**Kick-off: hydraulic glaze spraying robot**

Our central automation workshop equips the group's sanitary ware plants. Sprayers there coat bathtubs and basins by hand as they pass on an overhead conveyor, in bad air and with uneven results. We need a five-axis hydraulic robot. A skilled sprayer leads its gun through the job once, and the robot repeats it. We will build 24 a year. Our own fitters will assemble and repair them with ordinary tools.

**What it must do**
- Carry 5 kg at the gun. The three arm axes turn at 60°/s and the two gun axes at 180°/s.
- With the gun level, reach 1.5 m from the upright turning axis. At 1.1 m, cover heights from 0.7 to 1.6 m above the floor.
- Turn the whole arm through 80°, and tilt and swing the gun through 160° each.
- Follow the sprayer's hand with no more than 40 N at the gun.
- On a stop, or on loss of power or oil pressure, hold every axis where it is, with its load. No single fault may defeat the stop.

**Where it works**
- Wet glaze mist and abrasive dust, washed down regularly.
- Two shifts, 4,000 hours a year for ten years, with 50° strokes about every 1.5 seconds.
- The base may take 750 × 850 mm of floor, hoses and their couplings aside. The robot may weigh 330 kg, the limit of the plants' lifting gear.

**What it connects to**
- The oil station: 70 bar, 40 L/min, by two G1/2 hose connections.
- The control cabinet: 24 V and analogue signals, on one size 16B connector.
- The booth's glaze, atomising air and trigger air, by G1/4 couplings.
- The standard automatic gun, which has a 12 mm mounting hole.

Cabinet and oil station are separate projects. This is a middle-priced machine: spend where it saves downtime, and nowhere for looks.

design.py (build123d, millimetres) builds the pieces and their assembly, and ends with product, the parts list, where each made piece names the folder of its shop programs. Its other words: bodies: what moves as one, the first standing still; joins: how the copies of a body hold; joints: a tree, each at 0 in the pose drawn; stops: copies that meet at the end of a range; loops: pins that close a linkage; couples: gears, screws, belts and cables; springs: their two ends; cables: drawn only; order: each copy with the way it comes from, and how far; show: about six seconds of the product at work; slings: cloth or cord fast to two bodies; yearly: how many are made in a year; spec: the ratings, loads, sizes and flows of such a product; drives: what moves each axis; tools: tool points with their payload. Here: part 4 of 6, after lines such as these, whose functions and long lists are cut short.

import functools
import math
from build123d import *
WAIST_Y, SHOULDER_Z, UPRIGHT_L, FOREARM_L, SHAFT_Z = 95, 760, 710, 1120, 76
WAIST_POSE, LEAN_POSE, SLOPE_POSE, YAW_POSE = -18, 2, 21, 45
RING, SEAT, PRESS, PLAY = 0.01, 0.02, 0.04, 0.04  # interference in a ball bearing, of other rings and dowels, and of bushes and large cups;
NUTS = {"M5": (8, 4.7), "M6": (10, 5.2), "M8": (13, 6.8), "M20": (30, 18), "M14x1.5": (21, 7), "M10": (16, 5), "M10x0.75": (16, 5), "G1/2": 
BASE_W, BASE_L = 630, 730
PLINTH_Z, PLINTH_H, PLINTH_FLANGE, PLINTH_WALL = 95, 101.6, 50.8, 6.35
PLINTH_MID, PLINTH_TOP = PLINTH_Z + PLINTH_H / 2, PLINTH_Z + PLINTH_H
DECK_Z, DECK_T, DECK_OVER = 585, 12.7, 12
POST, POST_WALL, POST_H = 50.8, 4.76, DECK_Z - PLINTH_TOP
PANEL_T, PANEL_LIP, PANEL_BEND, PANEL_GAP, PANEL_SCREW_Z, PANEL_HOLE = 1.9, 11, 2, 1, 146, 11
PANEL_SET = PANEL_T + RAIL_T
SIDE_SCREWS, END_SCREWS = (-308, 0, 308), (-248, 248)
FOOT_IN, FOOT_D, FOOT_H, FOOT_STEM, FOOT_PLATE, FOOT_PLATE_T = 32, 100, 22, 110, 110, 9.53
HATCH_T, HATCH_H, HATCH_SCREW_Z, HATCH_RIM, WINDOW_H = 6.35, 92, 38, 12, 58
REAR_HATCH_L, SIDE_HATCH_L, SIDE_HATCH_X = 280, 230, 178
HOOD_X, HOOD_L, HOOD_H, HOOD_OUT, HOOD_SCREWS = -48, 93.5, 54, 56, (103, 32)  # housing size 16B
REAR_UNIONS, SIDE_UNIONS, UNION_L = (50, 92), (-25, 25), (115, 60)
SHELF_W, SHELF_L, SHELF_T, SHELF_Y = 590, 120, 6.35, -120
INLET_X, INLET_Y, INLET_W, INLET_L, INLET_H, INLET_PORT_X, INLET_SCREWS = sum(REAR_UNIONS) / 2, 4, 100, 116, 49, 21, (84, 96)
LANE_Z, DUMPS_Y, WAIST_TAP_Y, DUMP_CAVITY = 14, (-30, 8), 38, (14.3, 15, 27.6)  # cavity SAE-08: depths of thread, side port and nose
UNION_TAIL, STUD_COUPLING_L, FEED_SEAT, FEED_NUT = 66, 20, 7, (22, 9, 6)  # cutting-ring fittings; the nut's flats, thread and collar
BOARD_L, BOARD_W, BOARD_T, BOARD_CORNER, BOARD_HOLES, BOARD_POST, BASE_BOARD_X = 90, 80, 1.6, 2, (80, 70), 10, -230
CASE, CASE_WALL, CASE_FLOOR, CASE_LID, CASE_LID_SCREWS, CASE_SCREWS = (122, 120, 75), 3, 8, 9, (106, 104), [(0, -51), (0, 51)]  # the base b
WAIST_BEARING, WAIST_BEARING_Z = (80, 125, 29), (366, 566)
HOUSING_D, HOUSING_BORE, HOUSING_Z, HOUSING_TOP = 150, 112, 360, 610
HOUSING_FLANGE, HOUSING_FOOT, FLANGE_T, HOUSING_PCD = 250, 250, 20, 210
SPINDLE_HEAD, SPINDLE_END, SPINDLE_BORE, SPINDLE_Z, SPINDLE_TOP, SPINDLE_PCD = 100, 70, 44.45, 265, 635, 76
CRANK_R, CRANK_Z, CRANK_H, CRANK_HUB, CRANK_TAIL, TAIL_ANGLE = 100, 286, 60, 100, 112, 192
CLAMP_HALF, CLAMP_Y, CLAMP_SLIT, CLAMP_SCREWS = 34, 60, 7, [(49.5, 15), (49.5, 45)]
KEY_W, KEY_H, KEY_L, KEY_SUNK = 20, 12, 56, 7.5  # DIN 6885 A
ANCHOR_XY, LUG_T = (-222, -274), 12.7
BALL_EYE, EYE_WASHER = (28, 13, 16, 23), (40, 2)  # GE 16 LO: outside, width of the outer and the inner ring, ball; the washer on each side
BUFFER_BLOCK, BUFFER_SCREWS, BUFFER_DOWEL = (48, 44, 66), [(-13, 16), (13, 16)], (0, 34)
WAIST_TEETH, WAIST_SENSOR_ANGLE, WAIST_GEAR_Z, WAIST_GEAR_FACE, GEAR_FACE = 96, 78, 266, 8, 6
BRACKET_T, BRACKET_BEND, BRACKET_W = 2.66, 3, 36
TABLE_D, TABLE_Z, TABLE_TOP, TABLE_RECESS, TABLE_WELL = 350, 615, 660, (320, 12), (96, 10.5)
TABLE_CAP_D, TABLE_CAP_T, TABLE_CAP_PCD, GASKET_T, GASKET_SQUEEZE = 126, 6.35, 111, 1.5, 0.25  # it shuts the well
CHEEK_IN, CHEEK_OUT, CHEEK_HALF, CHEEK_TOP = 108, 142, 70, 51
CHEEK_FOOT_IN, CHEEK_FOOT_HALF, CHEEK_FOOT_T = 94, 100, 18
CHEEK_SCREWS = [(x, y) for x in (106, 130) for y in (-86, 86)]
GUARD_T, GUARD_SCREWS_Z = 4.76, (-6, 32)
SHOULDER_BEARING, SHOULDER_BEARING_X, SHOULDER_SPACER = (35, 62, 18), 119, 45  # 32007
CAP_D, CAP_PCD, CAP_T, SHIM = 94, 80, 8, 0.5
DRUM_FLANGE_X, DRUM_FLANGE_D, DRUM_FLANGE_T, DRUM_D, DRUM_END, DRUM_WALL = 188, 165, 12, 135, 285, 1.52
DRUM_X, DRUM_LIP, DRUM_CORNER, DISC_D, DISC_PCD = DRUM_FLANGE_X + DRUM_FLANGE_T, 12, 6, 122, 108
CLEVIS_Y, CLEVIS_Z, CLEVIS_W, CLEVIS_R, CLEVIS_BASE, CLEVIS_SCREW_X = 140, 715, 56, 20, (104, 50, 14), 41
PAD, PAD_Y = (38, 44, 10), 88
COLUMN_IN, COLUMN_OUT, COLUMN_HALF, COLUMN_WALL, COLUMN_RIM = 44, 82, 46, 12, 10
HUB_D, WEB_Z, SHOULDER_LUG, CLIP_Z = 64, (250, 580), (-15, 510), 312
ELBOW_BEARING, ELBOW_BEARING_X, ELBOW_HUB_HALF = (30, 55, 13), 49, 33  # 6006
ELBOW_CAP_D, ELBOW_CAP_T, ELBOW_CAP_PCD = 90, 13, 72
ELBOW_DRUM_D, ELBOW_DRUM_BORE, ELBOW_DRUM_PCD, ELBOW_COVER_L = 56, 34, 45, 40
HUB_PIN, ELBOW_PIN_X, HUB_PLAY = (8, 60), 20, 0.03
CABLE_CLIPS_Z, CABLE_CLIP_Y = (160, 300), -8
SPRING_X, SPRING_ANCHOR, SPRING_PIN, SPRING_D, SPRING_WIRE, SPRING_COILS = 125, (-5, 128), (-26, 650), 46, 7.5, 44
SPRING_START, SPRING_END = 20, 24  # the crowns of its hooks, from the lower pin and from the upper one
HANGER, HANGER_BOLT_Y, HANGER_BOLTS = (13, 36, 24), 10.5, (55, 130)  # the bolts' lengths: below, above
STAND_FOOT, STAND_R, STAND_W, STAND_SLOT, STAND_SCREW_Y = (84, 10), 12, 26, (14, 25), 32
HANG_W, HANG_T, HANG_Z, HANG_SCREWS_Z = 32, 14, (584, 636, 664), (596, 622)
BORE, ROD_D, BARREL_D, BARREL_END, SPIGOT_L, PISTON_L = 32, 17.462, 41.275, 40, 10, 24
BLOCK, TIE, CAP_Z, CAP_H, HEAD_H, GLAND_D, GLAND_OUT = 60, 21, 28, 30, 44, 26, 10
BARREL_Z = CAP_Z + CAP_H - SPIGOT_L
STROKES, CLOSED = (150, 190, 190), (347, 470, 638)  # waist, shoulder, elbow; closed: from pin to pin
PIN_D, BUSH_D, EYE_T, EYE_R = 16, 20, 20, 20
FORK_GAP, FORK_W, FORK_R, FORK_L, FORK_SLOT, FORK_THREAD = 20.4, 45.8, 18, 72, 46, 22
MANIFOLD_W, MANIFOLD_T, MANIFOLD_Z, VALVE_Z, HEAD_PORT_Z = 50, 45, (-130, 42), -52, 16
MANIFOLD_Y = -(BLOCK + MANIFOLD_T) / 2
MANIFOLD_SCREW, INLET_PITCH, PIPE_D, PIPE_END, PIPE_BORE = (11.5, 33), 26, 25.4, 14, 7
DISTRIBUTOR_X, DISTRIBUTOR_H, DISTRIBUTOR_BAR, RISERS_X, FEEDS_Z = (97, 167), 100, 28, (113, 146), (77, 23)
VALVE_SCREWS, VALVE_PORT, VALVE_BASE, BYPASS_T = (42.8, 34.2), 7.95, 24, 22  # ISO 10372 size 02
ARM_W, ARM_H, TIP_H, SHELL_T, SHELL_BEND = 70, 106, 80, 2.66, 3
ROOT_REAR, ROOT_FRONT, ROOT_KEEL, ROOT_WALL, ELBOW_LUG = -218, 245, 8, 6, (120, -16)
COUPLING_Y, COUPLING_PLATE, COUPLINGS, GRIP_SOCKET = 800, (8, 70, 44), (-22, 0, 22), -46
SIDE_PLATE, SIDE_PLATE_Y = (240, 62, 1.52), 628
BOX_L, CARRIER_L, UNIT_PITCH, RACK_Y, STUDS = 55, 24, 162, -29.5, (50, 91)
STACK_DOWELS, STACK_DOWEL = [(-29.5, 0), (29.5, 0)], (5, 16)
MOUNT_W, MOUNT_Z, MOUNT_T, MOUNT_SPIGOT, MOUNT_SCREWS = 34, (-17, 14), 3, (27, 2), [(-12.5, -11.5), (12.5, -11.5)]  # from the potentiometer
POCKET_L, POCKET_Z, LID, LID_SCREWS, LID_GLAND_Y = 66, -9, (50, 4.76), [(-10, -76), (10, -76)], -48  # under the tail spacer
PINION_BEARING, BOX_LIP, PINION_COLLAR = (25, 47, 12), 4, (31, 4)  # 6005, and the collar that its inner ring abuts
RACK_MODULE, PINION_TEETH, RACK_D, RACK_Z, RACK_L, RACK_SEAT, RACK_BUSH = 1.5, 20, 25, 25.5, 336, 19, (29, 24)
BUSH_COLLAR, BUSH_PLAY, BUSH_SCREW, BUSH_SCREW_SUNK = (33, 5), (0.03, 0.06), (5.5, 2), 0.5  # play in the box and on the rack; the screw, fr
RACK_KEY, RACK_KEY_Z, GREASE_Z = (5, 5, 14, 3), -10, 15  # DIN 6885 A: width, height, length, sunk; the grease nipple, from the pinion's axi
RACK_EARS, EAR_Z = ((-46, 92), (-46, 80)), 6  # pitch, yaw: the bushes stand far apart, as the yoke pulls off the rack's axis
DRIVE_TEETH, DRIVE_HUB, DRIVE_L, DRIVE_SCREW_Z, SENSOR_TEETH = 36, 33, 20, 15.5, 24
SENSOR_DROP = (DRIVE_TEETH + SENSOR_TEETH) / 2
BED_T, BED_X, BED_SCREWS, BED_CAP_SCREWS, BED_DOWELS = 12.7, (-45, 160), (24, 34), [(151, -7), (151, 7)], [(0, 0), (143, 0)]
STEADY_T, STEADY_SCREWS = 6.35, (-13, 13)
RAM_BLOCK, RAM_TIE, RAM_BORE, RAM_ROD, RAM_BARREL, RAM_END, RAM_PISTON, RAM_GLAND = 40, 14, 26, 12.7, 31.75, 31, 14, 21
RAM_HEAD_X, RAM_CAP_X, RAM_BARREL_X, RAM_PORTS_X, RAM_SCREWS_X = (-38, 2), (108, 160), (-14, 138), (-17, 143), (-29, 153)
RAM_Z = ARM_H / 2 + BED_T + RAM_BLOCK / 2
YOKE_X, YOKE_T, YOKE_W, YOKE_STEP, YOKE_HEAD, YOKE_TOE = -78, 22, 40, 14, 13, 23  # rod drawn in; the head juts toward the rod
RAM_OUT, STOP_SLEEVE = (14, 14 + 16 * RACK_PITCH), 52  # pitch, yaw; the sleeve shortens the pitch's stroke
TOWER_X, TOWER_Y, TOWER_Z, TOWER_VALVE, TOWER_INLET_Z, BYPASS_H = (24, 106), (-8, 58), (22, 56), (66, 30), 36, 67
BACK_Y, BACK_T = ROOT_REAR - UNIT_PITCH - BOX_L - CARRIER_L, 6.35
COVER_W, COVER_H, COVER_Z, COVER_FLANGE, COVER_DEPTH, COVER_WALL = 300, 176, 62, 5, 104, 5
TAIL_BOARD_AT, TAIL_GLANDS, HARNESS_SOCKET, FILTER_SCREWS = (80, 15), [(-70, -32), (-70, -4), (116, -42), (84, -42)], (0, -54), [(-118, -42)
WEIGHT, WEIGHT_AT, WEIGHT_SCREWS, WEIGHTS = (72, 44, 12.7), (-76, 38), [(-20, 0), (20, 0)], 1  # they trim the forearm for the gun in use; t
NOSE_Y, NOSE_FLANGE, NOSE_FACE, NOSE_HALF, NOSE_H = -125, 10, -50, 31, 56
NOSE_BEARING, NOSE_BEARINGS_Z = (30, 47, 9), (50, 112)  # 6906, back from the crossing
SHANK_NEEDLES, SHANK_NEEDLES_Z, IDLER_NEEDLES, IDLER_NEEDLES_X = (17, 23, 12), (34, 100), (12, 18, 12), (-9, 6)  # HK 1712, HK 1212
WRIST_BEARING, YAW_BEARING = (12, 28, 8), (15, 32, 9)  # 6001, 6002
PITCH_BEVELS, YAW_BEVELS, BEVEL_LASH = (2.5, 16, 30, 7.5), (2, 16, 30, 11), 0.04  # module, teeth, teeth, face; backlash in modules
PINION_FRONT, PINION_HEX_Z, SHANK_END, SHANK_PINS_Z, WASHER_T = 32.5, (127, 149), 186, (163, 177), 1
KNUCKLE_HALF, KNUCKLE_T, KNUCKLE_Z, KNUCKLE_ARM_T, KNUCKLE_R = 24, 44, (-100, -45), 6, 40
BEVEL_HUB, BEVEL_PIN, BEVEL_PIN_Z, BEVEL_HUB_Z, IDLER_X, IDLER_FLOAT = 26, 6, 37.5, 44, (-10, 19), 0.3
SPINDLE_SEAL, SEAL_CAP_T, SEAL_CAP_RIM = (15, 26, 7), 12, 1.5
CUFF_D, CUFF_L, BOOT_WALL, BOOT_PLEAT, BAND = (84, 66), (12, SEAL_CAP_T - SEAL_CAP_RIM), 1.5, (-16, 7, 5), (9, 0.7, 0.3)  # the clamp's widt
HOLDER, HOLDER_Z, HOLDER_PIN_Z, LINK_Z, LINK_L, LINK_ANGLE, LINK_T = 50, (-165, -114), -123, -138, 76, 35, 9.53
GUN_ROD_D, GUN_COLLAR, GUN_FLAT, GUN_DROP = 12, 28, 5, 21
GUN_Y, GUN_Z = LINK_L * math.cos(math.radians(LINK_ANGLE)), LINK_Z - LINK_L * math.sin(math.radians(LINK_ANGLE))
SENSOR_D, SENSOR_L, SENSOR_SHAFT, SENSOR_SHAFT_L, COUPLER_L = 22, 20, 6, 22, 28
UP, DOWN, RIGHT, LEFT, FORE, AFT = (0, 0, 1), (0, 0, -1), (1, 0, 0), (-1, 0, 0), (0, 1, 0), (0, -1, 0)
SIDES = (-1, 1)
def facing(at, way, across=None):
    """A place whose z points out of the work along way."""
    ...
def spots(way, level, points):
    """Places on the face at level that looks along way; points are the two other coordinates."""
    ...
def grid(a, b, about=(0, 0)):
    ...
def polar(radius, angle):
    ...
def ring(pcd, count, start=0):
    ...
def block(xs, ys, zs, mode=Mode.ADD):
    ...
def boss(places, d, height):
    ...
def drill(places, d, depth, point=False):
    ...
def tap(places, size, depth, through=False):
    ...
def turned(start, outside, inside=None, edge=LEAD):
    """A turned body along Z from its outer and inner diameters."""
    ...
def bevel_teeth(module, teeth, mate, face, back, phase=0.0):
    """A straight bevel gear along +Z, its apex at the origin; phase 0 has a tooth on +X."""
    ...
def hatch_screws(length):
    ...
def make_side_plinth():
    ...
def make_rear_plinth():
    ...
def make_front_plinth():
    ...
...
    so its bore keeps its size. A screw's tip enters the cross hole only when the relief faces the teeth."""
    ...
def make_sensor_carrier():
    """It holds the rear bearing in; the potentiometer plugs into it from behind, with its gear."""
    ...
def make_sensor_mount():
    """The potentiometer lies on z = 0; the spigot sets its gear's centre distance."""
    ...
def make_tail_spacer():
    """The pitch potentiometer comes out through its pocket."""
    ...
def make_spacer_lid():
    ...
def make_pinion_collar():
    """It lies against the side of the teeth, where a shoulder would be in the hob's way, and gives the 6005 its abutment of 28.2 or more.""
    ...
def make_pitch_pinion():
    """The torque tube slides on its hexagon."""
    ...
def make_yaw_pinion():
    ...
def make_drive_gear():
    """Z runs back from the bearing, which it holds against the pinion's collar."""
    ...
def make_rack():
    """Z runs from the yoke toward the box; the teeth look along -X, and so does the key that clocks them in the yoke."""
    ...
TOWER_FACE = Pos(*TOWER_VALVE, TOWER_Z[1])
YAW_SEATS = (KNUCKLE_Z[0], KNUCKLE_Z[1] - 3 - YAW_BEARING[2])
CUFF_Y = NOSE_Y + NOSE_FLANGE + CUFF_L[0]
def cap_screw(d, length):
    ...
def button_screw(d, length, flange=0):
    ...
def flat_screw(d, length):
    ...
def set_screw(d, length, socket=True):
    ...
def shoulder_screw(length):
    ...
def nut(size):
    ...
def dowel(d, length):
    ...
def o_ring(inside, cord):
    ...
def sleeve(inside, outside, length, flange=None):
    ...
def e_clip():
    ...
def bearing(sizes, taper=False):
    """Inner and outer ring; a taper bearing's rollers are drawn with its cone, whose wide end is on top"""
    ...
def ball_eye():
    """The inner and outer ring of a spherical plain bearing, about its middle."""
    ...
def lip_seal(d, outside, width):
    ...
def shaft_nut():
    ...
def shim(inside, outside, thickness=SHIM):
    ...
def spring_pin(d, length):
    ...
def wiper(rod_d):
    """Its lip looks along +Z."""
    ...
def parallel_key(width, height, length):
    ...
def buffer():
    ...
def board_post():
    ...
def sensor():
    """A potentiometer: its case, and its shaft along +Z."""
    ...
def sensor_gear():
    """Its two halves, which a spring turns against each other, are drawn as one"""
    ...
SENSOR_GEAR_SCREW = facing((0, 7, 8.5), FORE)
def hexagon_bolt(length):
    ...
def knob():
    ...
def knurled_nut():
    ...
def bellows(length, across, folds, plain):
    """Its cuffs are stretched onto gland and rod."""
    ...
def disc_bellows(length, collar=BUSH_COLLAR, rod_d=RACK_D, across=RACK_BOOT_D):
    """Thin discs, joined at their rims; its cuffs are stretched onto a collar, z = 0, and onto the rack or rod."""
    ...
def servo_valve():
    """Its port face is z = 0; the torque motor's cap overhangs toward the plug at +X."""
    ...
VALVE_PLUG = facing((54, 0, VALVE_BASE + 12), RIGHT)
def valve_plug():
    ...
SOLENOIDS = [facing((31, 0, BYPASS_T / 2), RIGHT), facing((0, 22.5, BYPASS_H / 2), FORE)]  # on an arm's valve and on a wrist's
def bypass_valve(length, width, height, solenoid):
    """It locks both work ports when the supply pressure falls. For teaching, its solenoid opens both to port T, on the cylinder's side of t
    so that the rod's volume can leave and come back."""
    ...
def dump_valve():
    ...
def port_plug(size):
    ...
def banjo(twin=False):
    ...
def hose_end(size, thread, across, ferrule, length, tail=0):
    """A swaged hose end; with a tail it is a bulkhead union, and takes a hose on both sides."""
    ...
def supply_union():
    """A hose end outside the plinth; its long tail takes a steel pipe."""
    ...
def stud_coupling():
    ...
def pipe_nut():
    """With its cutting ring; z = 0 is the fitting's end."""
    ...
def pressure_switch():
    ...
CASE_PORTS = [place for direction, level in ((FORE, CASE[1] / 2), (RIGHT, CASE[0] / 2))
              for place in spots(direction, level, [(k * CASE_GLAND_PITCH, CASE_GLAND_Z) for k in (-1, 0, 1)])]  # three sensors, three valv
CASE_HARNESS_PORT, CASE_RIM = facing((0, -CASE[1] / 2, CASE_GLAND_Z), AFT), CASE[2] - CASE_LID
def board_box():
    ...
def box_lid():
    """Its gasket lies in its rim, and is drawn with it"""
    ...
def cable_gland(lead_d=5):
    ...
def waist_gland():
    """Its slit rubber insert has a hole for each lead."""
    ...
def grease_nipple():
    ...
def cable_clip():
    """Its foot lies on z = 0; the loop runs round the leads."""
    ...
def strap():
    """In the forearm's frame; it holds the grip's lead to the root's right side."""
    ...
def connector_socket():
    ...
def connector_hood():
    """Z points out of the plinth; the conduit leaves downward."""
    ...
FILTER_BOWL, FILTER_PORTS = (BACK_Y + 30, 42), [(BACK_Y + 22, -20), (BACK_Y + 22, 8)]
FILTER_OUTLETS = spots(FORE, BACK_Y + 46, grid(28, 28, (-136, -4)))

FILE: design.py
def yaw_bevel_pinion():
    module, teeth, mate, face = YAW_BEVELS
    with BuildPart() as gear:
        bevel_teeth(module, teeth, mate, face, PINION_FRONT, 0.5)
        turned(PINION_FRONT, [(BEVEL_HUB, BEVEL_HUB_Z)], edge=0)
        drill([Pos(0, 0, BEVEL_HUB_Z)], YAW_BEARING[0] + 0.03, BEVEL_HUB_Z)
        drill(spots(RIGHT, BEVEL_HUB, [(0, BEVEL_PIN_Z)]), BEVEL_PIN, 2 * BEVEL_HUB)
    return gear.part


def idler_bevel():
    module, mate, teeth, face = YAW_BEVELS
    with BuildPart() as gear:
        bevel_teeth(module, teeth, mate, face, IDLER_X[1])
        turned(IDLER_X[0], [(BEVEL_HUB, IDLER_X[1] - 1)])
        drill([Pos(0, 0, IDLER_X[1])], IDLER_NEEDLES[1], IDLER_X[1] - IDLER_X[0])
    return gear.part


NOZZLE_Y = 108
GUN_PORTS = [(48, 24), (6, 42), (-30, 50)]  # along the gun from its mounting hole, and how far down: enamel, air, trigger air


def spray_gun():
    """An automatic air gun along +Y; the origin is the middle of its 12 mm mounting hole."""
    axis = facing((0, 0, -GUN_DROP), FORE)
    with BuildPart() as barrel_body:
        turned(-118, [(22, -106), (12, -98), (24, -90), (44, -40), (30, -30), (32, 46), (26, 66), (36, 82), (26, 94), (8, 98)], edge=1.5)
    with BuildPart() as gun:
        with Locations(axis):
            add(barrel_body.part)
        block((-17, 17), (-36, 20), (-GUN_DROP - 18, 13))
        for side in SIDES:  # the air cap's horns
            block((-4, 4), (88, NOZZLE_Y), (side * 10 - GUN_DROP, side * 18 - GUN_DROP))
        for y, drop in GUN_PORTS:
            boss([facing((0, y, -GUN_DROP - 10), DOWN)], 13, drop + 24)
            with BuildSketch(Plane.XY.offset(-GUN_DROP - drop - 26)):
                with Locations((0, y)):
                    RegularPolygon(9, 6, major_radius=False)
            extrude(amount=12)
        boss([facing((-17, -18, -GUN_DROP), LEFT)], 16, 14)  # fan valve
        drill(spots(RIGHT, 17, [(0, 0)]), GUN_ROD_D, 34)
        tap(spots(UP, 13, [(0, 0)]), "M6", 9, through=True)
    return gun.part


# ---------------------------------------------------------------- places

def point(frame, *at):
    return (frame * Pos(*at)).position


def way(frame, direction):
    return point(frame, *direction) - frame.position


def strut(foot, tip, pin):
    """A place at foot whose z points to tip, and whose x is the pins' axis."""
    return Location(Plane(origin=foot, x_dir=pin, z_dir=tip - foot))


def within(frames, places):
    return [frame * place for frame in frames for place in places]


def lifted(places, height):
    return [place * Pos(0, 0, height) for place in places]


WORLD, FLIP = Location(), Rot(180, 0, 0)
REAR_WALL, FRONT_WALL = Pos(0, -BASE_L / 2, 0), Pos(0, BASE_L / 2, 0) * Rot(0, 0, 180)
SIDE_WALLS = [Pos(side * BASE_W / 2, 0, 0) * Rot(0, 0, side * 90) for side in SIDES]
PANELS = [wall * Pos(0, 0, PLINTH_TOP + POST_H / 2) for wall in (*SIDE_WALLS, REAR_WALL, FRONT_WALL)]
PANEL_COLUMNS = (SIDE_SCREWS, SIDE_SCREWS, END_SCREWS, END_SCREWS)
CORNERS = [(1, 1), (-1, 1), (-1, -1), (1, -1)]
corners = lambda inset, z: [Pos(i * (BASE_W / 2 - inset), j * (BASE_L / 2 - inset), z) * Rot(0, 0, 90 * k) for k, (i, j) in enumerate(CORNERS)]
HATCHES = [wall * Pos(x, 0, PLINTH_MID) * Rot(90, 0, 0) for wall, x in zip((*SIDE_WALLS, REAR_WALL), (SIDE_HATCH_X, SIDE_HATCH_X, 0))]
HOOD = HATCHES[2] * Pos(HOOD_X, 0, HATCH_T)
UNIONS = [HATCHES[k] * Pos(x, 0, HATCH_T) for k, xs in ((2, REAR_UNIONS), (1, SIDE_UNIONS)) for x in xs]
SHELF = Pos(0, SHELF_Y, PLINTH_TOP)
INLET = SHELF * Pos(INLET_X, INLET_Y, SHELF_T)
INLET_ENDS = within([INLET], [p for w, y in ((AFT, -INLET_L / 2), (FORE, INLET_L / 2)) for p in spots(w, y, [(s * INLET_PORT_X, LANE_Z) for s in SIDES])])
DUMP_VALVES = [INLET * Pos(INLET_PORT_X, y, INLET_H) for y in DUMPS_Y]
PRESSURE_SWITCH, GAUGE_PORT = [INLET * Pos(-INLET_PORT_X, y, INLET_H) for y in DUMPS_Y]
INLET_PLUGS = within([INLET], spots(LEFT, -INLET_W / 2, [(y, INLET_H - DUMP_CAVITY[1]) for y in DUMPS_Y]))
PIPE_NUTS = lifted(INLET_ENDS[:2], STUD_COUPLING_L) + within(UNIONS[:2], [Pos(0, 0, -UNION_TAIL) * FLIP])
BOARD_BOX = SHELF * Pos(BASE_BOARD_X, 0, SHELF_T)

WAIST = Pos(0, WAIST_Y, 0)
CRANK = WAIST * Rot(0, 0, CRANK_MID + WAIST_POSE)
BUFFER_SEATS = within([WAIST], BUFFER_BLOCKS)
WAIST_GEAR = WAIST * WAIST_BRACKET * Pos(0, 0, WAIST_GEAR_Z)
TABLE = WAIST * Rot(0, 0, WAIST_POSE)
TABLE_CAP = TABLE * Pos(0, 0, TABLE_TOP + GASKET_T - GASKET_SQUEEZE)
WAIST_GLAND = TABLE_CAP * Pos(0, 0, TABLE_CAP_T)
SHOULDER = TABLE * Pos(0, 0, SHOULDER_Z)
UPRIGHT = SHOULDER * Rot(LEAN_POSE, 0, 0)
ELBOW = UPRIGHT * Pos(0, 0, UPRIGHT_L)
FOREARM = ELBOW * Rot(SLOPE_POSE - LEAN_POSE, 0, 0)
WRIST = FOREARM * Pos(0, FOREARM_L, SHAFT_Z)
YAW = WRIST * Rot(0, 0, YAW_POSE)
ACROSS = way(TABLE, RIGHT)
outward = lambda frame, x: [frame * facing((side * x, 0, 0), (side, 0, 0)) for side in SIDES]

CHEEK_FACES = outward(SHOULDER, CHEEK_OUT)
DRUM = SHOULDER * facing((DRUM_X, 0, 0), RIGHT)
GUARDS = [SHOULDER * facing((side * CHEEK_MID, -CHEEK_HALF, sum(GUARD_SCREWS_Z) / 2), AFT) for side in SIDES]
ELBOW_FACES = outward(ELBOW, COLUMN_OUT)
ELBOW_COVER = ELBOW * facing((ELBOW_SENSOR_X, 0, 0), RIGHT)

CABLE_CLIPS = [UPRIGHT * facing((COLUMN_OUT - COLUMN_WALL, CABLE_CLIP_Y, z), LEFT, FORE) for z in CABLE_CLIPS_Z]
CLEVISES = [TABLE * Pos(0, side * CLEVIS_Y, CLEVIS_Z) for side in SIDES]

STANDS = [SHOULDER * Pos(side * SPRING_X, *SPRING_ANCHOR) * Rot(0, 0, 90 - 90 * side) for side in SIDES]
HANGS = outward(UPRIGHT * Pos(0, SPRING_PIN[0], 0), COLUMN_OUT)
SPRING_FEET = [stand.position for stand in STANDS]
SPRING_TIPS = [point(UPRIGHT, side * SPRING_X, *SPRING_PIN) for side in SIDES]
SPRING_SPAN = (SPRING_TIPS[0] - SPRING_FEET[0]).length
SPRING_L = SPRING_SPAN - SPRING_START - SPRING_END
SPRINGS = [strut(a, b, ACROSS) for a, b in zip(SPRING_FEET, SPRING_TIPS)]
SPRING_TOPS = [frame * Pos(0, 0, SPRING_SPAN) * FLIP for frame in SPRINGS]
HOOK_SEATS = [lifted(SPRINGS, SPRING_START + HOOK_SEAT), lifted(SPRING_TOPS, SPRING_END + HOOK_SEAT)]
BOLT_SEATS = [within(frames, spots(DOWN, -HANGER[2] / 2, HANGER_BOLT_SPOTS)) for frames in (SPRINGS, SPRING_TOPS)]

FEET = [Vector(*ANCHOR_XY, CRANK_PIN_Z), CLEVISES[0].position, CLEVISES[1].position]
TIPS = [point(CRANK, CRANK_R, 0, CRANK_PIN_Z), point(UPRIGHT, 0, *SHOULDER_LUG), point(FOREARM, 0, *ELBOW_LUG)]
SPANS = [(tip - foot).length for foot, tip in zip(FEET, TIPS)]
CYLINDERS = [strut(foot, tip, pin) for foot, tip, pin in zip(FEET, TIPS, (DOWN, ACROSS, -ACROSS))]
HEADS = [frame * Pos(0, 0, z) for frame, z in zip(CYLINDERS, HEAD_Z)]
FORKS = [frame * Pos(0, 0, span) for frame, span in zip(CYLINDERS, SPANS)]
PISTONS = [frame * Pos(0, 0, FORK_THREAD - FORK_L - length) for frame, length in zip(FORKS, ROD_L)]
PIPES = [frame * Pos(0, MANIFOLD_Y, CAP_Z + CAP_H) for frame in CYLINDERS]
VALVE_SIDES = (-1, 1, -1)
VALVE_FACES = [head * valve_place(side) for head, side in zip(HEADS, VALVE_SIDES)]
CLEVIS_PINS = [frame * facing((side * FORK_W / 2, 0, 0), (side, 0, 0)) for frame, side in ((CYLINDERS[0], -1), (FORKS[0], 1), (FORKS[2], -1))]
BALL_EYES = within([CYLINDERS[0], FORKS[0]], [facing((0, 0, 0), RIGHT)])
FOOT_PINS = within(CLEVISES, [facing((CLEVIS_W / 2, 0, 0), RIGHT)])
TOP_PIN = FORKS[1] * facing((-FORK_W / 2, 0, 0), LEFT)
BOOTS = lifted(HEADS[1:], HEAD_H + GLAND_OUT - 6)
BOOT_L = [span - FORK_L + FORK_THREAD - ROD_THREAD - 5 - (z + HEAD_H + GLAND_OUT - 6) for span, z in zip(SPANS[1:], HEAD_Z[1:])]
DISTRIBUTOR_ENDS = within([HEADS[1]], [facing((DISTRIBUTOR_X[1], y, z), RIGHT) for _, y, z in DISTRIBUTOR_PORTS]
                          + [facing((x, y, MANIFOLD_Z[0] + DISTRIBUTOR_H), UP) for x, y, _ in DISTRIBUTOR_PORTS])

BOXES = [FOREARM * Pos(0, ROOT_REAR - k * UNIT_PITCH, SHAFT_Z) for k in range(2)]  # pitch, yaw
PINIONS = within(BOXES, [facing((0, 0, 0), AFT, UP)])
TAIL_SPACER = BOXES[0] * Pos(0, -BOX_L - CARRIER_L, 0)
SPACER_LID = TAIL_SPACER * Pos(0, 0, -ARM_H / 2 - LID[1])
STACK_FACES = within(BOXES, [Pos(0, 0, 0), Pos(0, -BOX_L, 0)]) + [TAIL_SPACER]
RAMS = within(BOXES, [Pos(0, RACK_Y, RAM_Z)])
BEDS = within(BOXES, [Pos(0, RACK_Y, ARM_H / 2)])
YOKES = [ram * Pos(YOKE_X - out, 0, 0) for ram, out in zip(RAMS, RAM_OUT)]
RACKS = [yoke * facing((-YOKE_STEP, 0, side * RACK_Z - RAM_Z), RIGHT, (0, 0, side)) for yoke, side in zip(YOKES, SIDES)]
RACK_BUSHES = [box * facing((x, RACK_Y, level * RACK_Z), (-s, 0, 0), (0, 0, level)) for box, level, ears in zip(BOXES, SIDES, RACK_EARS) for s, x in zip(SIDES, ears)]
RACK_BOOTS = within(RACK_BUSHES, [FLIP])
RACK_BOOT_L = [(end.position - bush.position).length for bush, end in zip(RACK_BUSHES, within(RACKS, [Pos(0, 0, 0), Pos(0, 0, RACK_L - 1)]))]
RAM_PISTONS = within(YOKES, [facing((RAM_ROD_L, 0, 0), LEFT)])
RAM_TIE_RODS = within(RAMS, spots(LEFT, RAM_HEAD_X[0], RAM_TIES))
RAM_AXES = within(RAMS, [facing((0, 0, 0), RIGHT)])
STEADIES = within(RAMS, [facing((BED_X[0], 0, 0), LEFT, DOWN)])
RAM_BOOTS = lifted(STEADIES, STEADY_T)
RAM_BOOT_L = [(yoke.position - boot.position).length for yoke, boot in zip(YOKES, RAM_BOOTS)]
TOWERS = within(RAMS, [TOWER_FACE])
BACK = FOREARM * facing((0, BACK_Y, COVER_Z), AFT)
COVER = BACK * Pos(0, 0, BACK_T)
REAR_COVER = COVER * Pos(0, 0, GASKET_T - GASKET_SQUEEZE)
WEIGHT_STACK = COVER * Pos(*WEIGHT_AT, 0)
GLANDS = [*[BACK * Pos(x, y, 0) * FLIP for x, y in TAIL_GLANDS], SPACER_LID * facing((0, LID_GLAND_Y, 0), DOWN), ELBOW_COVER * Pos(0, 0, ELBOW_COVER_L),
          *within([BOARD_BOX], [*CASE_PORTS, CASE_HARNESS_PORT])]
VALVES = lifted(VALVE_FACES, BYPASS_T) + lifted(TOWERS, BYPASS_H)
BOARDS = [BOARD_BOX * Pos(0, 0, CASE_FLOOR), COVER * Pos(*TAIL_BOARD_AT, 0)]
BOARD_POSTS = within(BOARDS, spots(UP, 0, grid(*BOARD_HOLES)))
SENSORS = [WAIST * WAIST_BRACKET * Pos(WAIST_SENSOR_R, 0, WAIST_SENSOR_Z), SHOULDER * facing((SHOULDER_SENSOR_X, 0, 0), LEFT),
           ELBOW * facing((ELBOW_SENSOR_X, 0, 0), LEFT), *within(BOXES, [facing((0, -BOX_L - CARRIER_L - MOUNT_T, -SENSOR_DROP), FORE)])]
SENSOR_WALLS, GEARED = (BRACKET_T, BRACKET_T, 3, *[MOUNT_T + MOUNT_SPIGOT[1]] * 2), [SENSORS[k] for k in (0, 3, 4)]
SENSOR_GEARS = within(GEARED, [Pos(0, 0, SENSOR_SHAFT_L) * FLIP * Rot(0, 0, 180 / SENSOR_TEETH)])
COUPLING_FRAME = FOREARM * facing((ARM_W / 2, COUPLING_Y, SHAFT_Z + 34), FORE, UP)
PANEL_SOCKETS = [BACK * Pos(*HARNESS_SOCKET, 0) * FLIP, COUPLING_FRAME * Pos(GRIP_SOCKET, COUPLING_PLATE[2] - 15, COUPLING_PLATE[0])]

BACKWARD, DOWNWARD, PITCH_AXIS = WRIST * facing((0, 0, 0), AFT, UP), YAW * FLIP, WRIST * facing((0, 0, 0), RIGHT)
NOSE_RING = WRIST * facing((0, NOSE_FACE, 0), FORE)
SEAL_CAP = WRIST * Pos(0, 0, KNUCKLE_Z[0] - SEAL_CAP_T)
BOOT_CLAMPS = [WRIST * facing((0, CUFF_Y - CUFF_L[0] + BAND[0] / 2 + 0.5, 0), FORE), SEAL_CAP * Pos(0, 0, SEAL_CAP_RIM + BAND[0] / 2 + 0.5)]
LINK = YAW * facing((-HOLDER / 2, 0, LINK_Z), LEFT, (0, *polar(1, -LINK_ANGLE)))
GUN = YAW * Pos(0, GUN_Y, GUN_Z)
sideways = lambda x, across: [WRIST * facing((side * x, 0, 0), (side, 0, 0), across(side)) for side in SIDES]
WRIST_CHEEKS, KNUCKLE_ARMS = sideways(NOSE_HALF, lambda side: FORE), sideways(KNUCKLE_HALF, lambda side: (0, side, 0))

BANJOS = (within([INLET], [Pos(s * INLET_PORT_X, WAIST_TAP_Y, INLET_H) * Rot(0, 0, 205) for s in SIDES])
          + [head * facing((s * INLET_PITCH / 2, MANIFOLD_BACK, VALVE_Z), AFT, arm) for head, arm in zip(HEADS, (UP, DOWN, DOWN)) for s in SIDES]
          + [FOREARM * facing((FILTER_SCREWS[0][0] + 10, y, z), RIGHT, FORE) for y, z in FILTER_PORTS])
WRIST_HOSE_ENDS = within(RAMS, spots(LEFT, TOWER_X[0], TOWER_INLETS)) + within([FOREARM], FILTER_OUTLETS)
TWIN_BANJOS = [HEADS[1] * facing((x, MANIFOLD_BACK, z), AFT, (-0.8, 0, -0.6)) for x, _, z in DISTRIBUTOR_PORTS]


if __name__ == "__main__":
    many = lambda places, piece: [place * piece for place in places]
    waist_inner, waist_outer = bearing(WAIST_BEARING, True)
    waist_bearings = [WAIST * Pos(0, 0, WAIST_BEARING_Z[1]), WAIST * Pos(0, 0, WAIST_BEARING_Z[0] + WAIST_BEARING[2]) * FLIP]
    shoulder_bearings = [place * FLIP for place in outward(SHOULDER, SHOULDER_BEARING_X + SHOULDER_BEARING[2])]
    pinion_bearings = within(PINIONS, [Pos(0, 0, BOX_LIP), Pos(0, 0, BOX_L - PINION_BEARING[2])])
    nose_bearings = [BACKWARD * Pos(0, 0, z) for z in NOSE_BEARINGS_Z]
    yaw_bearings = [WRIST * Pos(0, 0, z) for z in YAW_SEATS]
    eyes = [*CYLINDERS[1:], *FORKS[1:]]
    barrel_ends = [frame * Pos(0, 0, z) for frame, stroke in zip(CYLINDERS, STROKES) for z in (BARREL_Z + 5, BARREL_Z + stroke + PISTON_L - 5)]
    assembly = Compound(children=[
        REAR_WALL * Pos(0, 0, PLINTH_MID) * Rot(-90, 0, 0) * make_rear_plinth(),  # Rear plinth-1
        FRONT_WALL * Pos(0, 0, PLINTH_MID) * Rot(-90, 0, 0) * make_front_plinth(),  # Front plinth-1
        *many([wall * Pos(0, 0, PLINTH_MID) * Rot(-90, 0, 0) for wall in SIDE_WALLS], make_side_plinth()),  # Side plinth
        *many(corners(FOOT_PLATE / 2, PLINTH_Z - FOOT_PLATE_T), make_foot_plate()),  # Foot plate
        *many(corners(FOOT_IN, FOOT_STEM + 2), set_screw(20, FOOT_STEM, False)),  # Foot stem
        *many(corners(FOOT_IN, PLINTH_Z - FOOT_PLATE_T - NUTS["M20"][1]), nut("M20")),  # Foot nut
        *many(corners(FOOT_IN, 0), make_foot()),  # Foot
        *many(corners(PANEL_SET + POST / 2, PLINTH_TOP), make_post()),  # Post
        *many([frame * Pos(x, PANEL_T, 0) for frame, xs in zip(PANELS, PANEL_COLUMNS) for x in xs], make_panel_rail()),  # Panel rail
        Pos(0, 0, DECK_Z) * make_deck(),  # Deck-1
        SHELF * make_shelf(),  # Shelf-1
        *many([Pos(*ANCHOR_XY, CRANK_PIN_Z + z) for z in (-FORK_W / 2, FORK_GAP / 2)], make_anchor_lug()),  # Anchor lug
        *many(PANELS[:2], make_side_panel()),  # Side panel
        *many(PANELS[2:], make_end_panel()),  # End panel
        *many([frame * p for frame, xs in zip(PANELS, PANEL_COLUMNS) for p in spots(AFT, 0, panel_screws(xs))], button_screw(8, 10, 22)),  # Panel screw
        HATCHES[0] * make_blank_plate(),  # Blank plate-1
        HATCHES[1] * make_hose_plate(),  # Hose plate-1
        HATCHES[2] * make_connection_plate(),  # Connection plate-1
        *many([frame * p for frame, n in zip(HATCHES, (SIDE_HATCH_L, SIDE_HATCH_L, REAR_HATCH_L)) for p in spots(UP, HATCH_T, hatch_screws(n))], button_screw(5, 12)),  # Plate screw
        HOOD * connector_socket(),  # Socket-1
        HOOD * connector_hood(),  # Hood-1
        *many(within([HOOD], spots(UP, 4, grid(*HOOD_SCREWS))), cap_screw(4, 10)),  # Hood screw
        *many(UNIONS[:2], supply_union()),  # Supply union
        *many(UNIONS[2:], hose_end("G1/2", 16, 27, 24, UNION_L[1], 34)),  # Arm union
        *many(within(UNIONS, [Pos(0, 0, -HATCH_T) * FLIP]), nut("G1/2")),  # Union nut
        INLET * make_inlet_block(),  # Inlet block-1
        *many(within([INLET], spots(UP, INLET_H, grid(*INLET_SCREWS))), cap_screw(6, 55)),  # Inlet screw
        *many(DUMP_VALVES, dump_valve()),  # Dump valve
        PRESSURE_SWITCH * pressure_switch(),  # Pressure switch-1
        *many(INLET_ENDS[:2], stud_coupling()),  # Stud coupling
        *many([Pos(x, FEED_START, PLINTH_MID) for x in REAR_UNIONS], make_inlet_pipe()),  # Inlet pipe
        *many(PIPE_NUTS, pipe_nut()),  # Pipe nut
        BOARD_BOX * board_box(),  # Board box-1
        BOARD_BOX * Pos(0, 0, CASE_RIM) * box_lid(),  # Box lid-1
        *many(within([BOARD_BOX], spots(UP, CASE[2], grid(*CASE_LID_SCREWS))), cap_screw(4, 16)),  # Box lid screw
        *many(within([BOARD_BOX], spots(DOWN, -SHELF_T, CASE_SCREWS)), cap_screw(5, 16)),  # Box screw
        GLANDS[-1] * cable_gland(8),  # Harness gland-1
        *many(BOARD_POSTS, board_post()),  # Board post
        *many(lifted(BOARDS, BOARD_POST), make_sensor_board()),  # Sensor board
        *many(lifted(BOARD_POSTS, BOARD_POST + BOARD_T), cap_screw(3, 6)),  # Board screw

        WAIST * make_bearing_housing(),  # Bearing housing-1
        *many(within([WAIST], spots(UP, DECK_Z + DECK_T, ring(HOUSING_PCD, 8))), flat_screw(10, 30)),  # Housing screw
        *many(waist_bearings, waist_outer),  # Waist cup
        *many(waist_bearings, waist_inner),  # Waist cone
        WAIST * Pos(0, 0, HOUSING_TOP - 13) * lip_seal(SPINDLE_HEAD, WAIST_BEARING[1], 12),  # Waist seal-1
        CRANK * make_spindle(),  # Spindle-1
        CRANK * Pos(0, 0, WAIST_BEARING_Z[0] - 15) * shaft_nut(),  # Spindle nut-1
        CRANK * Pos(SPINDLE_END / 2 - KEY_SUNK, 0, CRANK_PIN_Z) * parallel_key(KEY_W, KEY_H, KEY_L),  # Key-1
        CRANK * Pos(0, 0, CRANK_Z) * make_crank(),  # Crank-1
        *many(within([CRANK * Pos(0, 0, CRANK_Z)], spots(RIGHT, CLAMP_HALF, CLAMP_SCREWS)), cap_screw(10, 60)),  # Crank screw
        WAIST_GEAR * make_waist_gear(),  # Waist gear-1
        WAIST_GEAR * facing((0, SPINDLE_END / 2 + 8, 14), FORE) * set_screw(5, 8),  # Waist gear screw-1
        *many(BUFFER_SEATS, make_buffer_block()),  # Buffer block
        *many(within(BUFFER_SEATS, spots(DOWN, -BUFFER_BLOCK[2], BUFFER_SCREWS)), cap_screw(10, 80)),  # Buffer screw
        *many(within(BUFFER_SEATS, [Pos(*BUFFER_DOWEL, -12)]), dowel(8, 24)),  # Buffer dowel
        *many(within(BUFFER_SEATS, [facing((0, 0, CRANK_PIN_Z - HOUSING_Z), AFT)]), buffer()),  # Buffer
        WAIST * WAIST_BRACKET * make_waist_sensor_bracket(),  # Waist sensor bracket-1
        *many(within([WAIST * WAIST_BRACKET], spots(DOWN, HOUSING_Z - BRACKET_T, WAIST_BRACKET_SCREWS)), cap_screw(5, 10)),  # Bracket screw
        *many(GEARED, sensor()[0]),  # Potentiometer
        *many(GEARED, sensor()[1]),  # Potentiometer shaft
        *many(SENSORS[1:3], sensor()[0]),  # Arm potentiometer
        *many(SENSORS[1:3], sensor()[1]),  # Arm potentiometer shaft
        *many([frame * Pos(0, 0, wall) for frame, wall in zip(SENSORS, SENSOR_WALLS)], nut("M10x0.75")),  # Potentiometer nut
        *many(SENSOR_GEARS, sensor_gear()),  # Sensor gear
        *many(within(SENSOR_GEARS, [SENSOR_GEAR_SCREW]), set_screw(3, 4)),  # Sensor gear screw
        *many(lifted(SENSORS[1:3], SENSOR_SHAFT_L - 10), sleeve(SENSOR_SHAFT, 18, COUPLER_L)),  # Coupling

        TABLE * make_turntable(),  # Turntable-1
        *many(within([TABLE], spots(UP, TABLE_TOP - TABLE_WELL[1], ring(SPINDLE_PCD, 8, 22.5))), cap_screw(10, 30)),  # Table screw
        TABLE * Pos(0, 0, TABLE_TOP) * make_table_gasket(),  # Table gasket-1
        TABLE_CAP * make_table_cap(),  # Table cap-1
        *many(within([TABLE_CAP], spots(UP, TABLE_CAP_T, TABLE_CAP_SCREWS)), button_screw(5, 16)),  # Table cap screw
        WAIST_GLAND * waist_gland(),  # Waist gland-1
        SHOULDER * make_left_cheek(),  # Left cheek-1
        SHOULDER * make_right_cheek(),  # Right cheek-1
        *many([TABLE * Pos(side * x, y, TABLE_TOP - 12) for side in SIDES for x, y in CHEEK_DOWELS], dowel(8, 24)),  # Cheek dowel
        *many([TABLE * Pos(side * x, y, TABLE_TOP + CHEEK_FOOT_T) for side in SIDES for x, y in CHEEK_SCREWS], cap_screw(10, 35)),  # Cheek screw
        *many(GUARDS, make_guard_strip()),  # Guard strip
        *many(within(GUARDS, spots(UP, GUARD_T, [(0, z - sum(GUARD_SCREWS_Z) / 2) for z in GUARD_SCREWS_Z])), cap_screw(8, 16)),  # Guard screw
        *many(CLEVISES, make_foot_clevis()),  # Foot clevis
        *many(within(CLEVISES, spots(UP, TABLE_TOP - CLEVIS_Z + CLEVIS_BASE[2], CLEVIS_SCREWS)), cap_screw(10, 30)),  # Clevis screw
        *many(within([TABLE], spots(UP, TABLE_TOP, grid(2 * COLUMN_MID, 2 * PAD_Y))) + within([ELBOW], ELBOW_PADS), make_stop_pad()),  # Stop pad
        *many(shoulder_bearings, bearing(SHOULDER_BEARING, True)[1]),  # Shoulder cup
        *many(shoulder_bearings, bearing(SHOULDER_BEARING, True)[0]),  # Shoulder cone
        *many(outward(SHOULDER, CHEEK_IN + 1), lip_seal(SHOULDER_SPACER, SHOULDER_BEARING[1], 8)),  # Shoulder seal
        *many(outward(SHOULDER, SHOULDER_BEARING_X + SHOULDER_BEARING[2]), shim(50, SHOULDER_BEARING[1])),  # Shoulder shim
        CHEEK_FACES[0] * make_shoulder_cap(),  # Shoulder cap-1
        *many(within(CHEEK_FACES[:1], spots(UP, CAP_T, ring(CAP_PCD, 4))), cap_screw(6, 20)),  # Shoulder cap screw
        CHEEK_FACES[1] * make_sensor_housing(),  # Sensor housing-1
        *many(within([DRUM], spots(UP, -6.5, ring(CAP_PCD, 4))), cap_screw(6, 60)),  # Sensor housing screw
        DRUM * make_sensor_disc(),  # Sensor disc-1
        *many(within([DRUM], spots(UP, BRACKET_T, ring(DISC_PCD, 3, 60))), cap_screw(4, 10)),  # Disc screw
        DRUM * Pos(*LEAD_WAY, 1.5) * FLIP * sleeve(4.4, LEAD_HOLE + 0.2, DRUM_FLANGE_T + 1.5, (LEAD_HOLE + 2.5, 1.5)),  # Grommet-1
        DRUM * make_sensor_cover(),  # Sensor cover-1
        *many([DRUM * Rot(0, 0, a) * facing((DRUM_D / 2, 0, 6), RIGHT) for a in (90, 210, 330)], button_screw(4, 6)),  # Sensor cover screw

        UPRIGHT * make_upright(),  # Upright-1
        UPRIGHT * facing((0, 0, 0), RIGHT) * make_shoulder_shaft(),  # Shoulder shaft-1
        *many([frame * facing((x, -HUB_PIN[1] / 2, 0), FORE) for frame, x in ((UPRIGHT, 0), (FOREARM, ELBOW_PIN_X))], spring_pin(*HUB_PIN)),  # Hub pin
        *many(outward(UPRIGHT, COLUMN_OUT), make_shoulder_spacer()),  # Shoulder spacer
        *many(within([UPRIGHT], spots(AFT, -COLUMN_SEAT, COLUMN_SCREWS)), button_screw(6, 10)),  # Column screw
        *many(outward(ELBOW, ELBOW_BEARING_X), bearing(ELBOW_BEARING)[1]),  # Elbow outer ring
        *many(outward(ELBOW, ELBOW_BEARING_X), bearing(ELBOW_BEARING)[0]),  # Elbow inner ring
        *many(outward(ELBOW, ELBOW_BEARING_X + ELBOW_BEARING[2]), shim(45, ELBOW_BEARING[1])),  # Elbow shim
        ELBOW_FACES[0] * make_elbow_cap(),  # Elbow cap-1
        ELBOW_FACES[1] * make_elbow_sensor_housing(),  # Elbow sensor housing-1
        *many(within(ELBOW_FACES, spots(UP, ELBOW_CAP_T - 5.5, ring(ELBOW_CAP_PCD, 4, 45))), cap_screw(5, 16)),  # Elbow cap screw
        ELBOW_COVER * make_elbow_sensor_cover(),  # Elbow sensor cover-1
        *many(within([ELBOW_COVER], spots(UP, ELBOW_COVER_L - 4.5, ring(ELBOW_DRUM_PCD, 2))), cap_screw(4, 45)),  # Elbow cover screw

        *many(CABLE_CLIPS, cable_clip()),  # Cable clip
        *many([clip * Pos(0, 0, -COLUMN_WALL) * FLIP for clip in CABLE_CLIPS], button_screw(5, 20)),  # Clip screw
        FOREARM * facing((0, 0, 0), RIGHT) * make_elbow_shaft(),  # Elbow shaft-1
        *many(outward(ELBOW, ELBOW_HUB_HALF), make_elbow_spacer()),  # Elbow spacer
        *many(HANGS, make_spring_bracket()),  # Spring bracket
        *many(within(HANGS, spots(UP, HANG_T - 8.5, [(z, 0) for z in HANG_SCREWS_Z])), cap_screw(8, 16)),  # Spring bracket screw
        *many(within(HANGS, [Pos(SPRING_PIN[1], 0, EYE_X - COLUMN_OUT + 16)]), shoulder_screw(16)),  # Upper spring pin
        *many(STANDS, make_spring_post()),  # Spring post
        *many([SHOULDER * Pos(side * x, y, CHEEK_TOP + STAND_FOOT[1]) for side in SIDES for x, y in STAND_SCREWS], cap_screw(8, 20)),  # Spring post screw
        *many(within(STANDS, [facing((STAND_W / 2, 0, 0), RIGHT)]), shoulder_screw(20)),  # Lower spring pin
        *many(within(STANDS, [facing((-STAND_W / 2, 0, 0), LEFT)]), nut("M10")),  # Spring pin nut
        *many(SPRINGS + SPRING_TOPS, make_spring_hanger()),  # Spring hanger
        *many(BOLT_SEATS[0], hexagon_bolt(HANGER_BOLTS[0])),  # Saddle bolt
        *many(BOLT_SEATS[1], hexagon_bolt(HANGER_BOLTS[1])),  # Adjuster bolt
        *many(within(SPRINGS + SPRING_TOPS, spots(UP, HANGER[2] / 2, HANGER_BOLT_SPOTS)), nut("M6")),  # Adjuster nut
        *many(within(HOOK_SEATS[0], [facing((0, 0, 0), FORE, UP)]), make_spring_saddle()),  # Spring saddle
        *many(within(HOOK_SEATS[1], [facing((0, 0, 0), FORE, UP)]), make_spring_adjuster()),  # Spring adjuster
        *many(HOOK_SEATS[0], make_guide_rod()),  # Guide rod
        *many(HOOK_SEATS[1], make_guide_tube()),  # Guide tube
        *many(lifted(SPRINGS, SPRING_START), make_balance_spring()),  # Balance spring

        CYLINDERS[0] * make_waist_cap(),  # Waist cap-1
        *many(BALL_EYES, ball_eye()[1]),  # Eye outer ring
        *many(BALL_EYES, ball_eye()[0]),  # Eye inner ring
        *many(within(BALL_EYES, [turn * Pos(0, 0, BALL_EYE[2] / 2) for turn in (WORLD, FLIP)]), make_eye_washer()),  # Eye washer
        *many(CYLINDERS[1:], make_cylinder_cap()),  # Cylinder cap
        *many(within(eyes, [facing((-EYE_T / 2, 0, 0), RIGHT)]), sleeve(PIN_D, BUSH_D + PRESS, EYE_T)),  # Eye bush
        CYLINDERS[0] * Pos(0, 0, BARREL_Z) * make_short_barrel(),  # Short barrel-1
        *many(lifted(CYLINDERS[1:], BARREL_Z), make_barrel()),  # Barrel
        *many(barrel_ends, o_ring(36.5, 2)),  # Barrel ring
        *many(HEADS, make_cylinder_head()),  # Cylinder head
        *many(HEADS, make_gland()),  # Gland
        *many(lifted(HEADS, GLAND_SEAL), o_ring(23.3, 1.5)),  # Gland ring
        *many(within(HEADS, [Pos(0, 0, z) for z in GLAND_GROOVES]), o_ring(17, 2.5)),  # Rod ring
        *many(lifted(HEADS, GLAND_WIPER), wiper(ROD_D)),  # Rod wiper
        *many(within(HEADS[:1], spots(UP, HEAD_H + 8, TIES)), set_screw(8, 230, False)),  # Short tie rod
        *many(within(HEADS[1:], spots(UP, HEAD_H + 8, TIES)), set_screw(8, 270, False)),  # Tie rod
        *many(within(HEADS, spots(UP, HEAD_H, TIES)), nut("M8")),  # Tie nut
        *many(PISTONS, make_piston()),  # Piston
        *many(lifted(PISTONS, -PISTON_L / 2), o_ring(27.5, 2.5)),  # Piston ring
        PISTONS[0] * make_waist_rod(),  # Waist rod-1
        PISTONS[1] * make_shoulder_rod(),  # Shoulder rod-1
        PISTONS[2] * make_elbow_rod(),  # Elbow rod-1
        *many(lifted(FORKS, -FORK_L - NUTS["M14x1.5"][1]), nut("M14x1.5")),  # Fork nut
        *many(FORKS, make_fork()),  # Fork
        BOOTS[0] * bellows(BOOT_L[0], 64, 8, 38),  # Bellows-1
        BOOTS[1] * bellows(BOOT_L[1], 44, 20, 12),  # Elbow bellows-1
        PIPES[0] * make_short_pipe(),  # Short pipe-1
        *many(PIPES[1:], make_transfer_pipe()),  # Transfer pipe
        *many([PIPES[k] * Pos(0, 0, z) for k in range(3) for z in (-5, pipe_length(k) + 5)], o_ring(11.3, 1.5)),  # Pipe ring
        *many(within(HEADS, [facing((0, 0.8 - BLOCK / 2, HEAD_PORT_Z), AFT)]), o_ring(8, 2)),  # Port ring
        *many(HEADS[::2], make_left_manifold()),  # Left manifold
        HEADS[1] * make_right_manifold(),  # Right manifold-1
        *many(within(HEADS, spots(AFT, MANIFOLD_BACK, MANIFOLD_SCREWS)), cap_screw(6, 55)),  # Manifold screw
        *many(VALVE_FACES, bypass_valve(62, 45, BYPASS_T, SOLENOIDS[0])),  # Bypass valve
        *many(TOWERS, bypass_valve(82, 60, BYPASS_H, SOLENOIDS[1])),  # Wrist bypass valve
        *many(VALVES, servo_valve()),  # Servo valve
        *many(within(VALVES[:3], spots(UP, VALVE_BASE, grid(*VALVE_SCREWS))), cap_screw(4, 55)),  # Valve screw
        *many(within(VALVES[3:], spots(UP, VALVE_BASE, grid(*VALVE_SCREWS))), cap_screw(4, 100)),  # Wrist valve screw
        *many(within(VALVES, [VALVE_PLUG]), valve_plug()),  # Valve plug
        HEADS[1] * make_distributor(),  # Distributor-1
        *many(within(HEADS[1:2], spots(LEFT, -MANIFOLD_W / 2, DISTRIBUTOR_SCREWS)), cap_screw(6, 60)),  # Distributor screw
        *many(within(CYLINDERS, [facing((0, MANIFOLD_BACK, CAP_PORT_Z), AFT)]) + within(RAMS, spots(DOWN, 1 - RAM_BLOCK / 2, [(TOWER_VALVE[0] + s * VALVE_PORT, TOWER_VALVE[1]) for s in SIDES]))
              + INLET_PLUGS + [CHEEK_FACES[1] * KEY_HOLE] + within(ELBOW_FACES[1:], ELBOW_KEY_HOLES) + [GAUGE_PORT], port_plug("G1/8")),  # Small plug
        *many(within(HEADS, [Pos(0, MANIFOLD_Y, MANIFOLD_Z[1])]) + within(RAMS, [facing((x, *TOWER_GALLERY), w) for x, w in zip(TOWER_BAR, (LEFT, RIGHT))]), port_plug("G1/4")),  # Large plug
        *many(BANJOS, banjo()),  # Banjo
        *many(TWIN_BANJOS, banjo(True)),  # Twin banjo
        *many(INLET_ENDS[2:] + DISTRIBUTOR_ENDS[:2], hose_end("G1/4", 10, 22, 24, 70)),  # Hose end
        *many(DISTRIBUTOR_ENDS[2:], hose_end("G1/4", 10, 17, 14, 42)),  # Small hose end
        *many(WRIST_HOSE_ENDS, hose_end("G1/8", 8, 13, 12, 34)),  # Wrist hose end
        *many(CLEVIS_PINS, make_clevis_pin()),  # Clevis pin
        *many(lifted(CLEVIS_PINS, -FORK_W - 1.6), e_clip()),  # Pin clip
        *many(FOOT_PINS, make_foot_pin()),  # Foot pin
        TOP_PIN * make_top_pin(),  # Top pin-1
        TOP_PIN * make_draw_screw(),  # Draw screw-1
        *many(lifted(FOOT_PINS, FOOT_COLLAR) + lifted([TOP_PIN], TOP_COLLAR) + [rack * Pos(0, 0, -YOKE_T) * FLIP for rack in RACKS], knob()),  # Knob
        *many([p * FLIP for p in lifted(FOOT_PINS, -CLEVIS_W)], knurled_nut()),  # Knurled nut

        FOREARM * make_forearm_root(),  # Forearm root-1
        *many([FOREARM * Pos(0, ROOT_FRONT, SHAFT_Z) * Rot(0, turn, 0) for turn in (180, 0)], make_forearm_shell()),  # Forearm shell
        FOREARM * facing((-ARM_W / 2, SIDE_PLATE_Y, SHAFT_Z), LEFT, FORE) * make_side_plate(),  # Side plate-1
        FOREARM * strap(),  # Strap-1
        COUPLING_FRAME * make_coupling_plate(),  # Coupling plate-1
        *many(within([COUPLING_FRAME], [facing((x, COUPLING_PLATE[2] - 15, 0), DOWN) for x in COUPLINGS]), hose_end("G1/4", 8, 17, 15, 44, 24)),  # Gun line coupling
        *many(within([FOREARM], spots(AFT, ROOT_REAR + 14 - 272, grid(*STUDS, (0, SHAFT_Z)))), set_screw(8, 272, False)),  # Stud
        *many(within([COVER], spots(UP, 0, grid(*STUDS, (0, SHAFT_Z - COVER_Z)))), nut("M8")),  # Stud nut
        BOXES[0] * make_pitch_gear_box(),  # Pitch gear box-1
        BOXES[1] * make_yaw_gear_box(),  # Yaw gear box-1
        *many(within(BOXES, [Pos(0, -BOX_L, 0)]), make_sensor_carrier()),  # Sensor carrier
        *many(SENSORS[3:], make_sensor_mount()),  # Sensor mount
        *many(within(SENSORS[3:], spots(DOWN, 0, [(x, -z) for x, z in MOUNT_SCREWS])), cap_screw(3, 8)),  # Mount screw
        TAIL_SPACER * make_tail_spacer(),  # Tail spacer-1
        SPACER_LID * make_spacer_lid(),  # Spacer lid-1
        *many(within([SPACER_LID], spots(DOWN, 0, LID_SCREWS)), cap_screw(4, 12)),  # Lid screw
        *many(within(STACK_FACES, spots(FORE, -STACK_DOWEL[1] / 2, STACK_DOWELS)), dowel(*STACK_DOWEL)),  # Stack dowel
        *many(pinion_bearings, bearing(PINION_BEARING)[1]),  # Pinion outer ring
        *many(pinion_bearings, bearing(PINION_BEARING)[0]),  # Pinion inner ring
        PINIONS[0] * make_pitch_pinion(),  # Pitch pinion-1
        PINIONS[1] * make_yaw_pinion(),  # Yaw pinion-1
        *many(within(PINIONS, [Pos(0, 0, BOX_LIP + PINION_BEARING[2]), Pos(0, 0, BOX_L - PINION_BEARING[2] - PINION_COLLAR[1])]), make_pinion_collar()),  # Pinion collar
        *many(lifted(PINIONS, BOX_L), make_drive_gear()),  # Drive gear
        *many(within(PINIONS, [facing((0, s * (PINION_BEARING[0] / 2 + 5), BOX_L + DRIVE_SCREW_Z), (0, s, 0)) for s in SIDES]), set_screw(5, 5)),  # Shaft screw
        *many(RACK_BUSHES, make_rack_bush()),  # Rack bush
        *many([box * seat for box, side, ears in zip(BOXES, SIDES, RACK_EARS) for seat in lifted(bush_screws(side, ears), -BUSH_SCREW_SUNK)], cap_screw(4, 16)),  # Bush screw
        *many([box * grease_hole(side) for box, side in zip(BOXES, SIDES)], grease_nipple()),  # Grease nipple
        *many(RACKS, make_rack()),  # Rack
        *many(within(RACKS, [Rot(0, 0, 180) * Pos(RACK_D / 2 - RACK_KEY[3], 0, RACK_KEY_Z)]), parallel_key(*RACK_KEY[:3])),  # Rack key
        RACK_BOOTS[0] * disc_bellows(RACK_BOOT_L[0]),  # Left pitch bellows-1
        RACK_BOOTS[1] * disc_bellows(RACK_BOOT_L[1]),  # Right pitch bellows-1
        RACK_BOOTS[2] * disc_bellows(RACK_BOOT_L[2]),  # Left yaw bellows-1
        RACK_BOOTS[3] * disc_bellows(RACK_BOOT_L[3]),  # Right yaw bellows-1
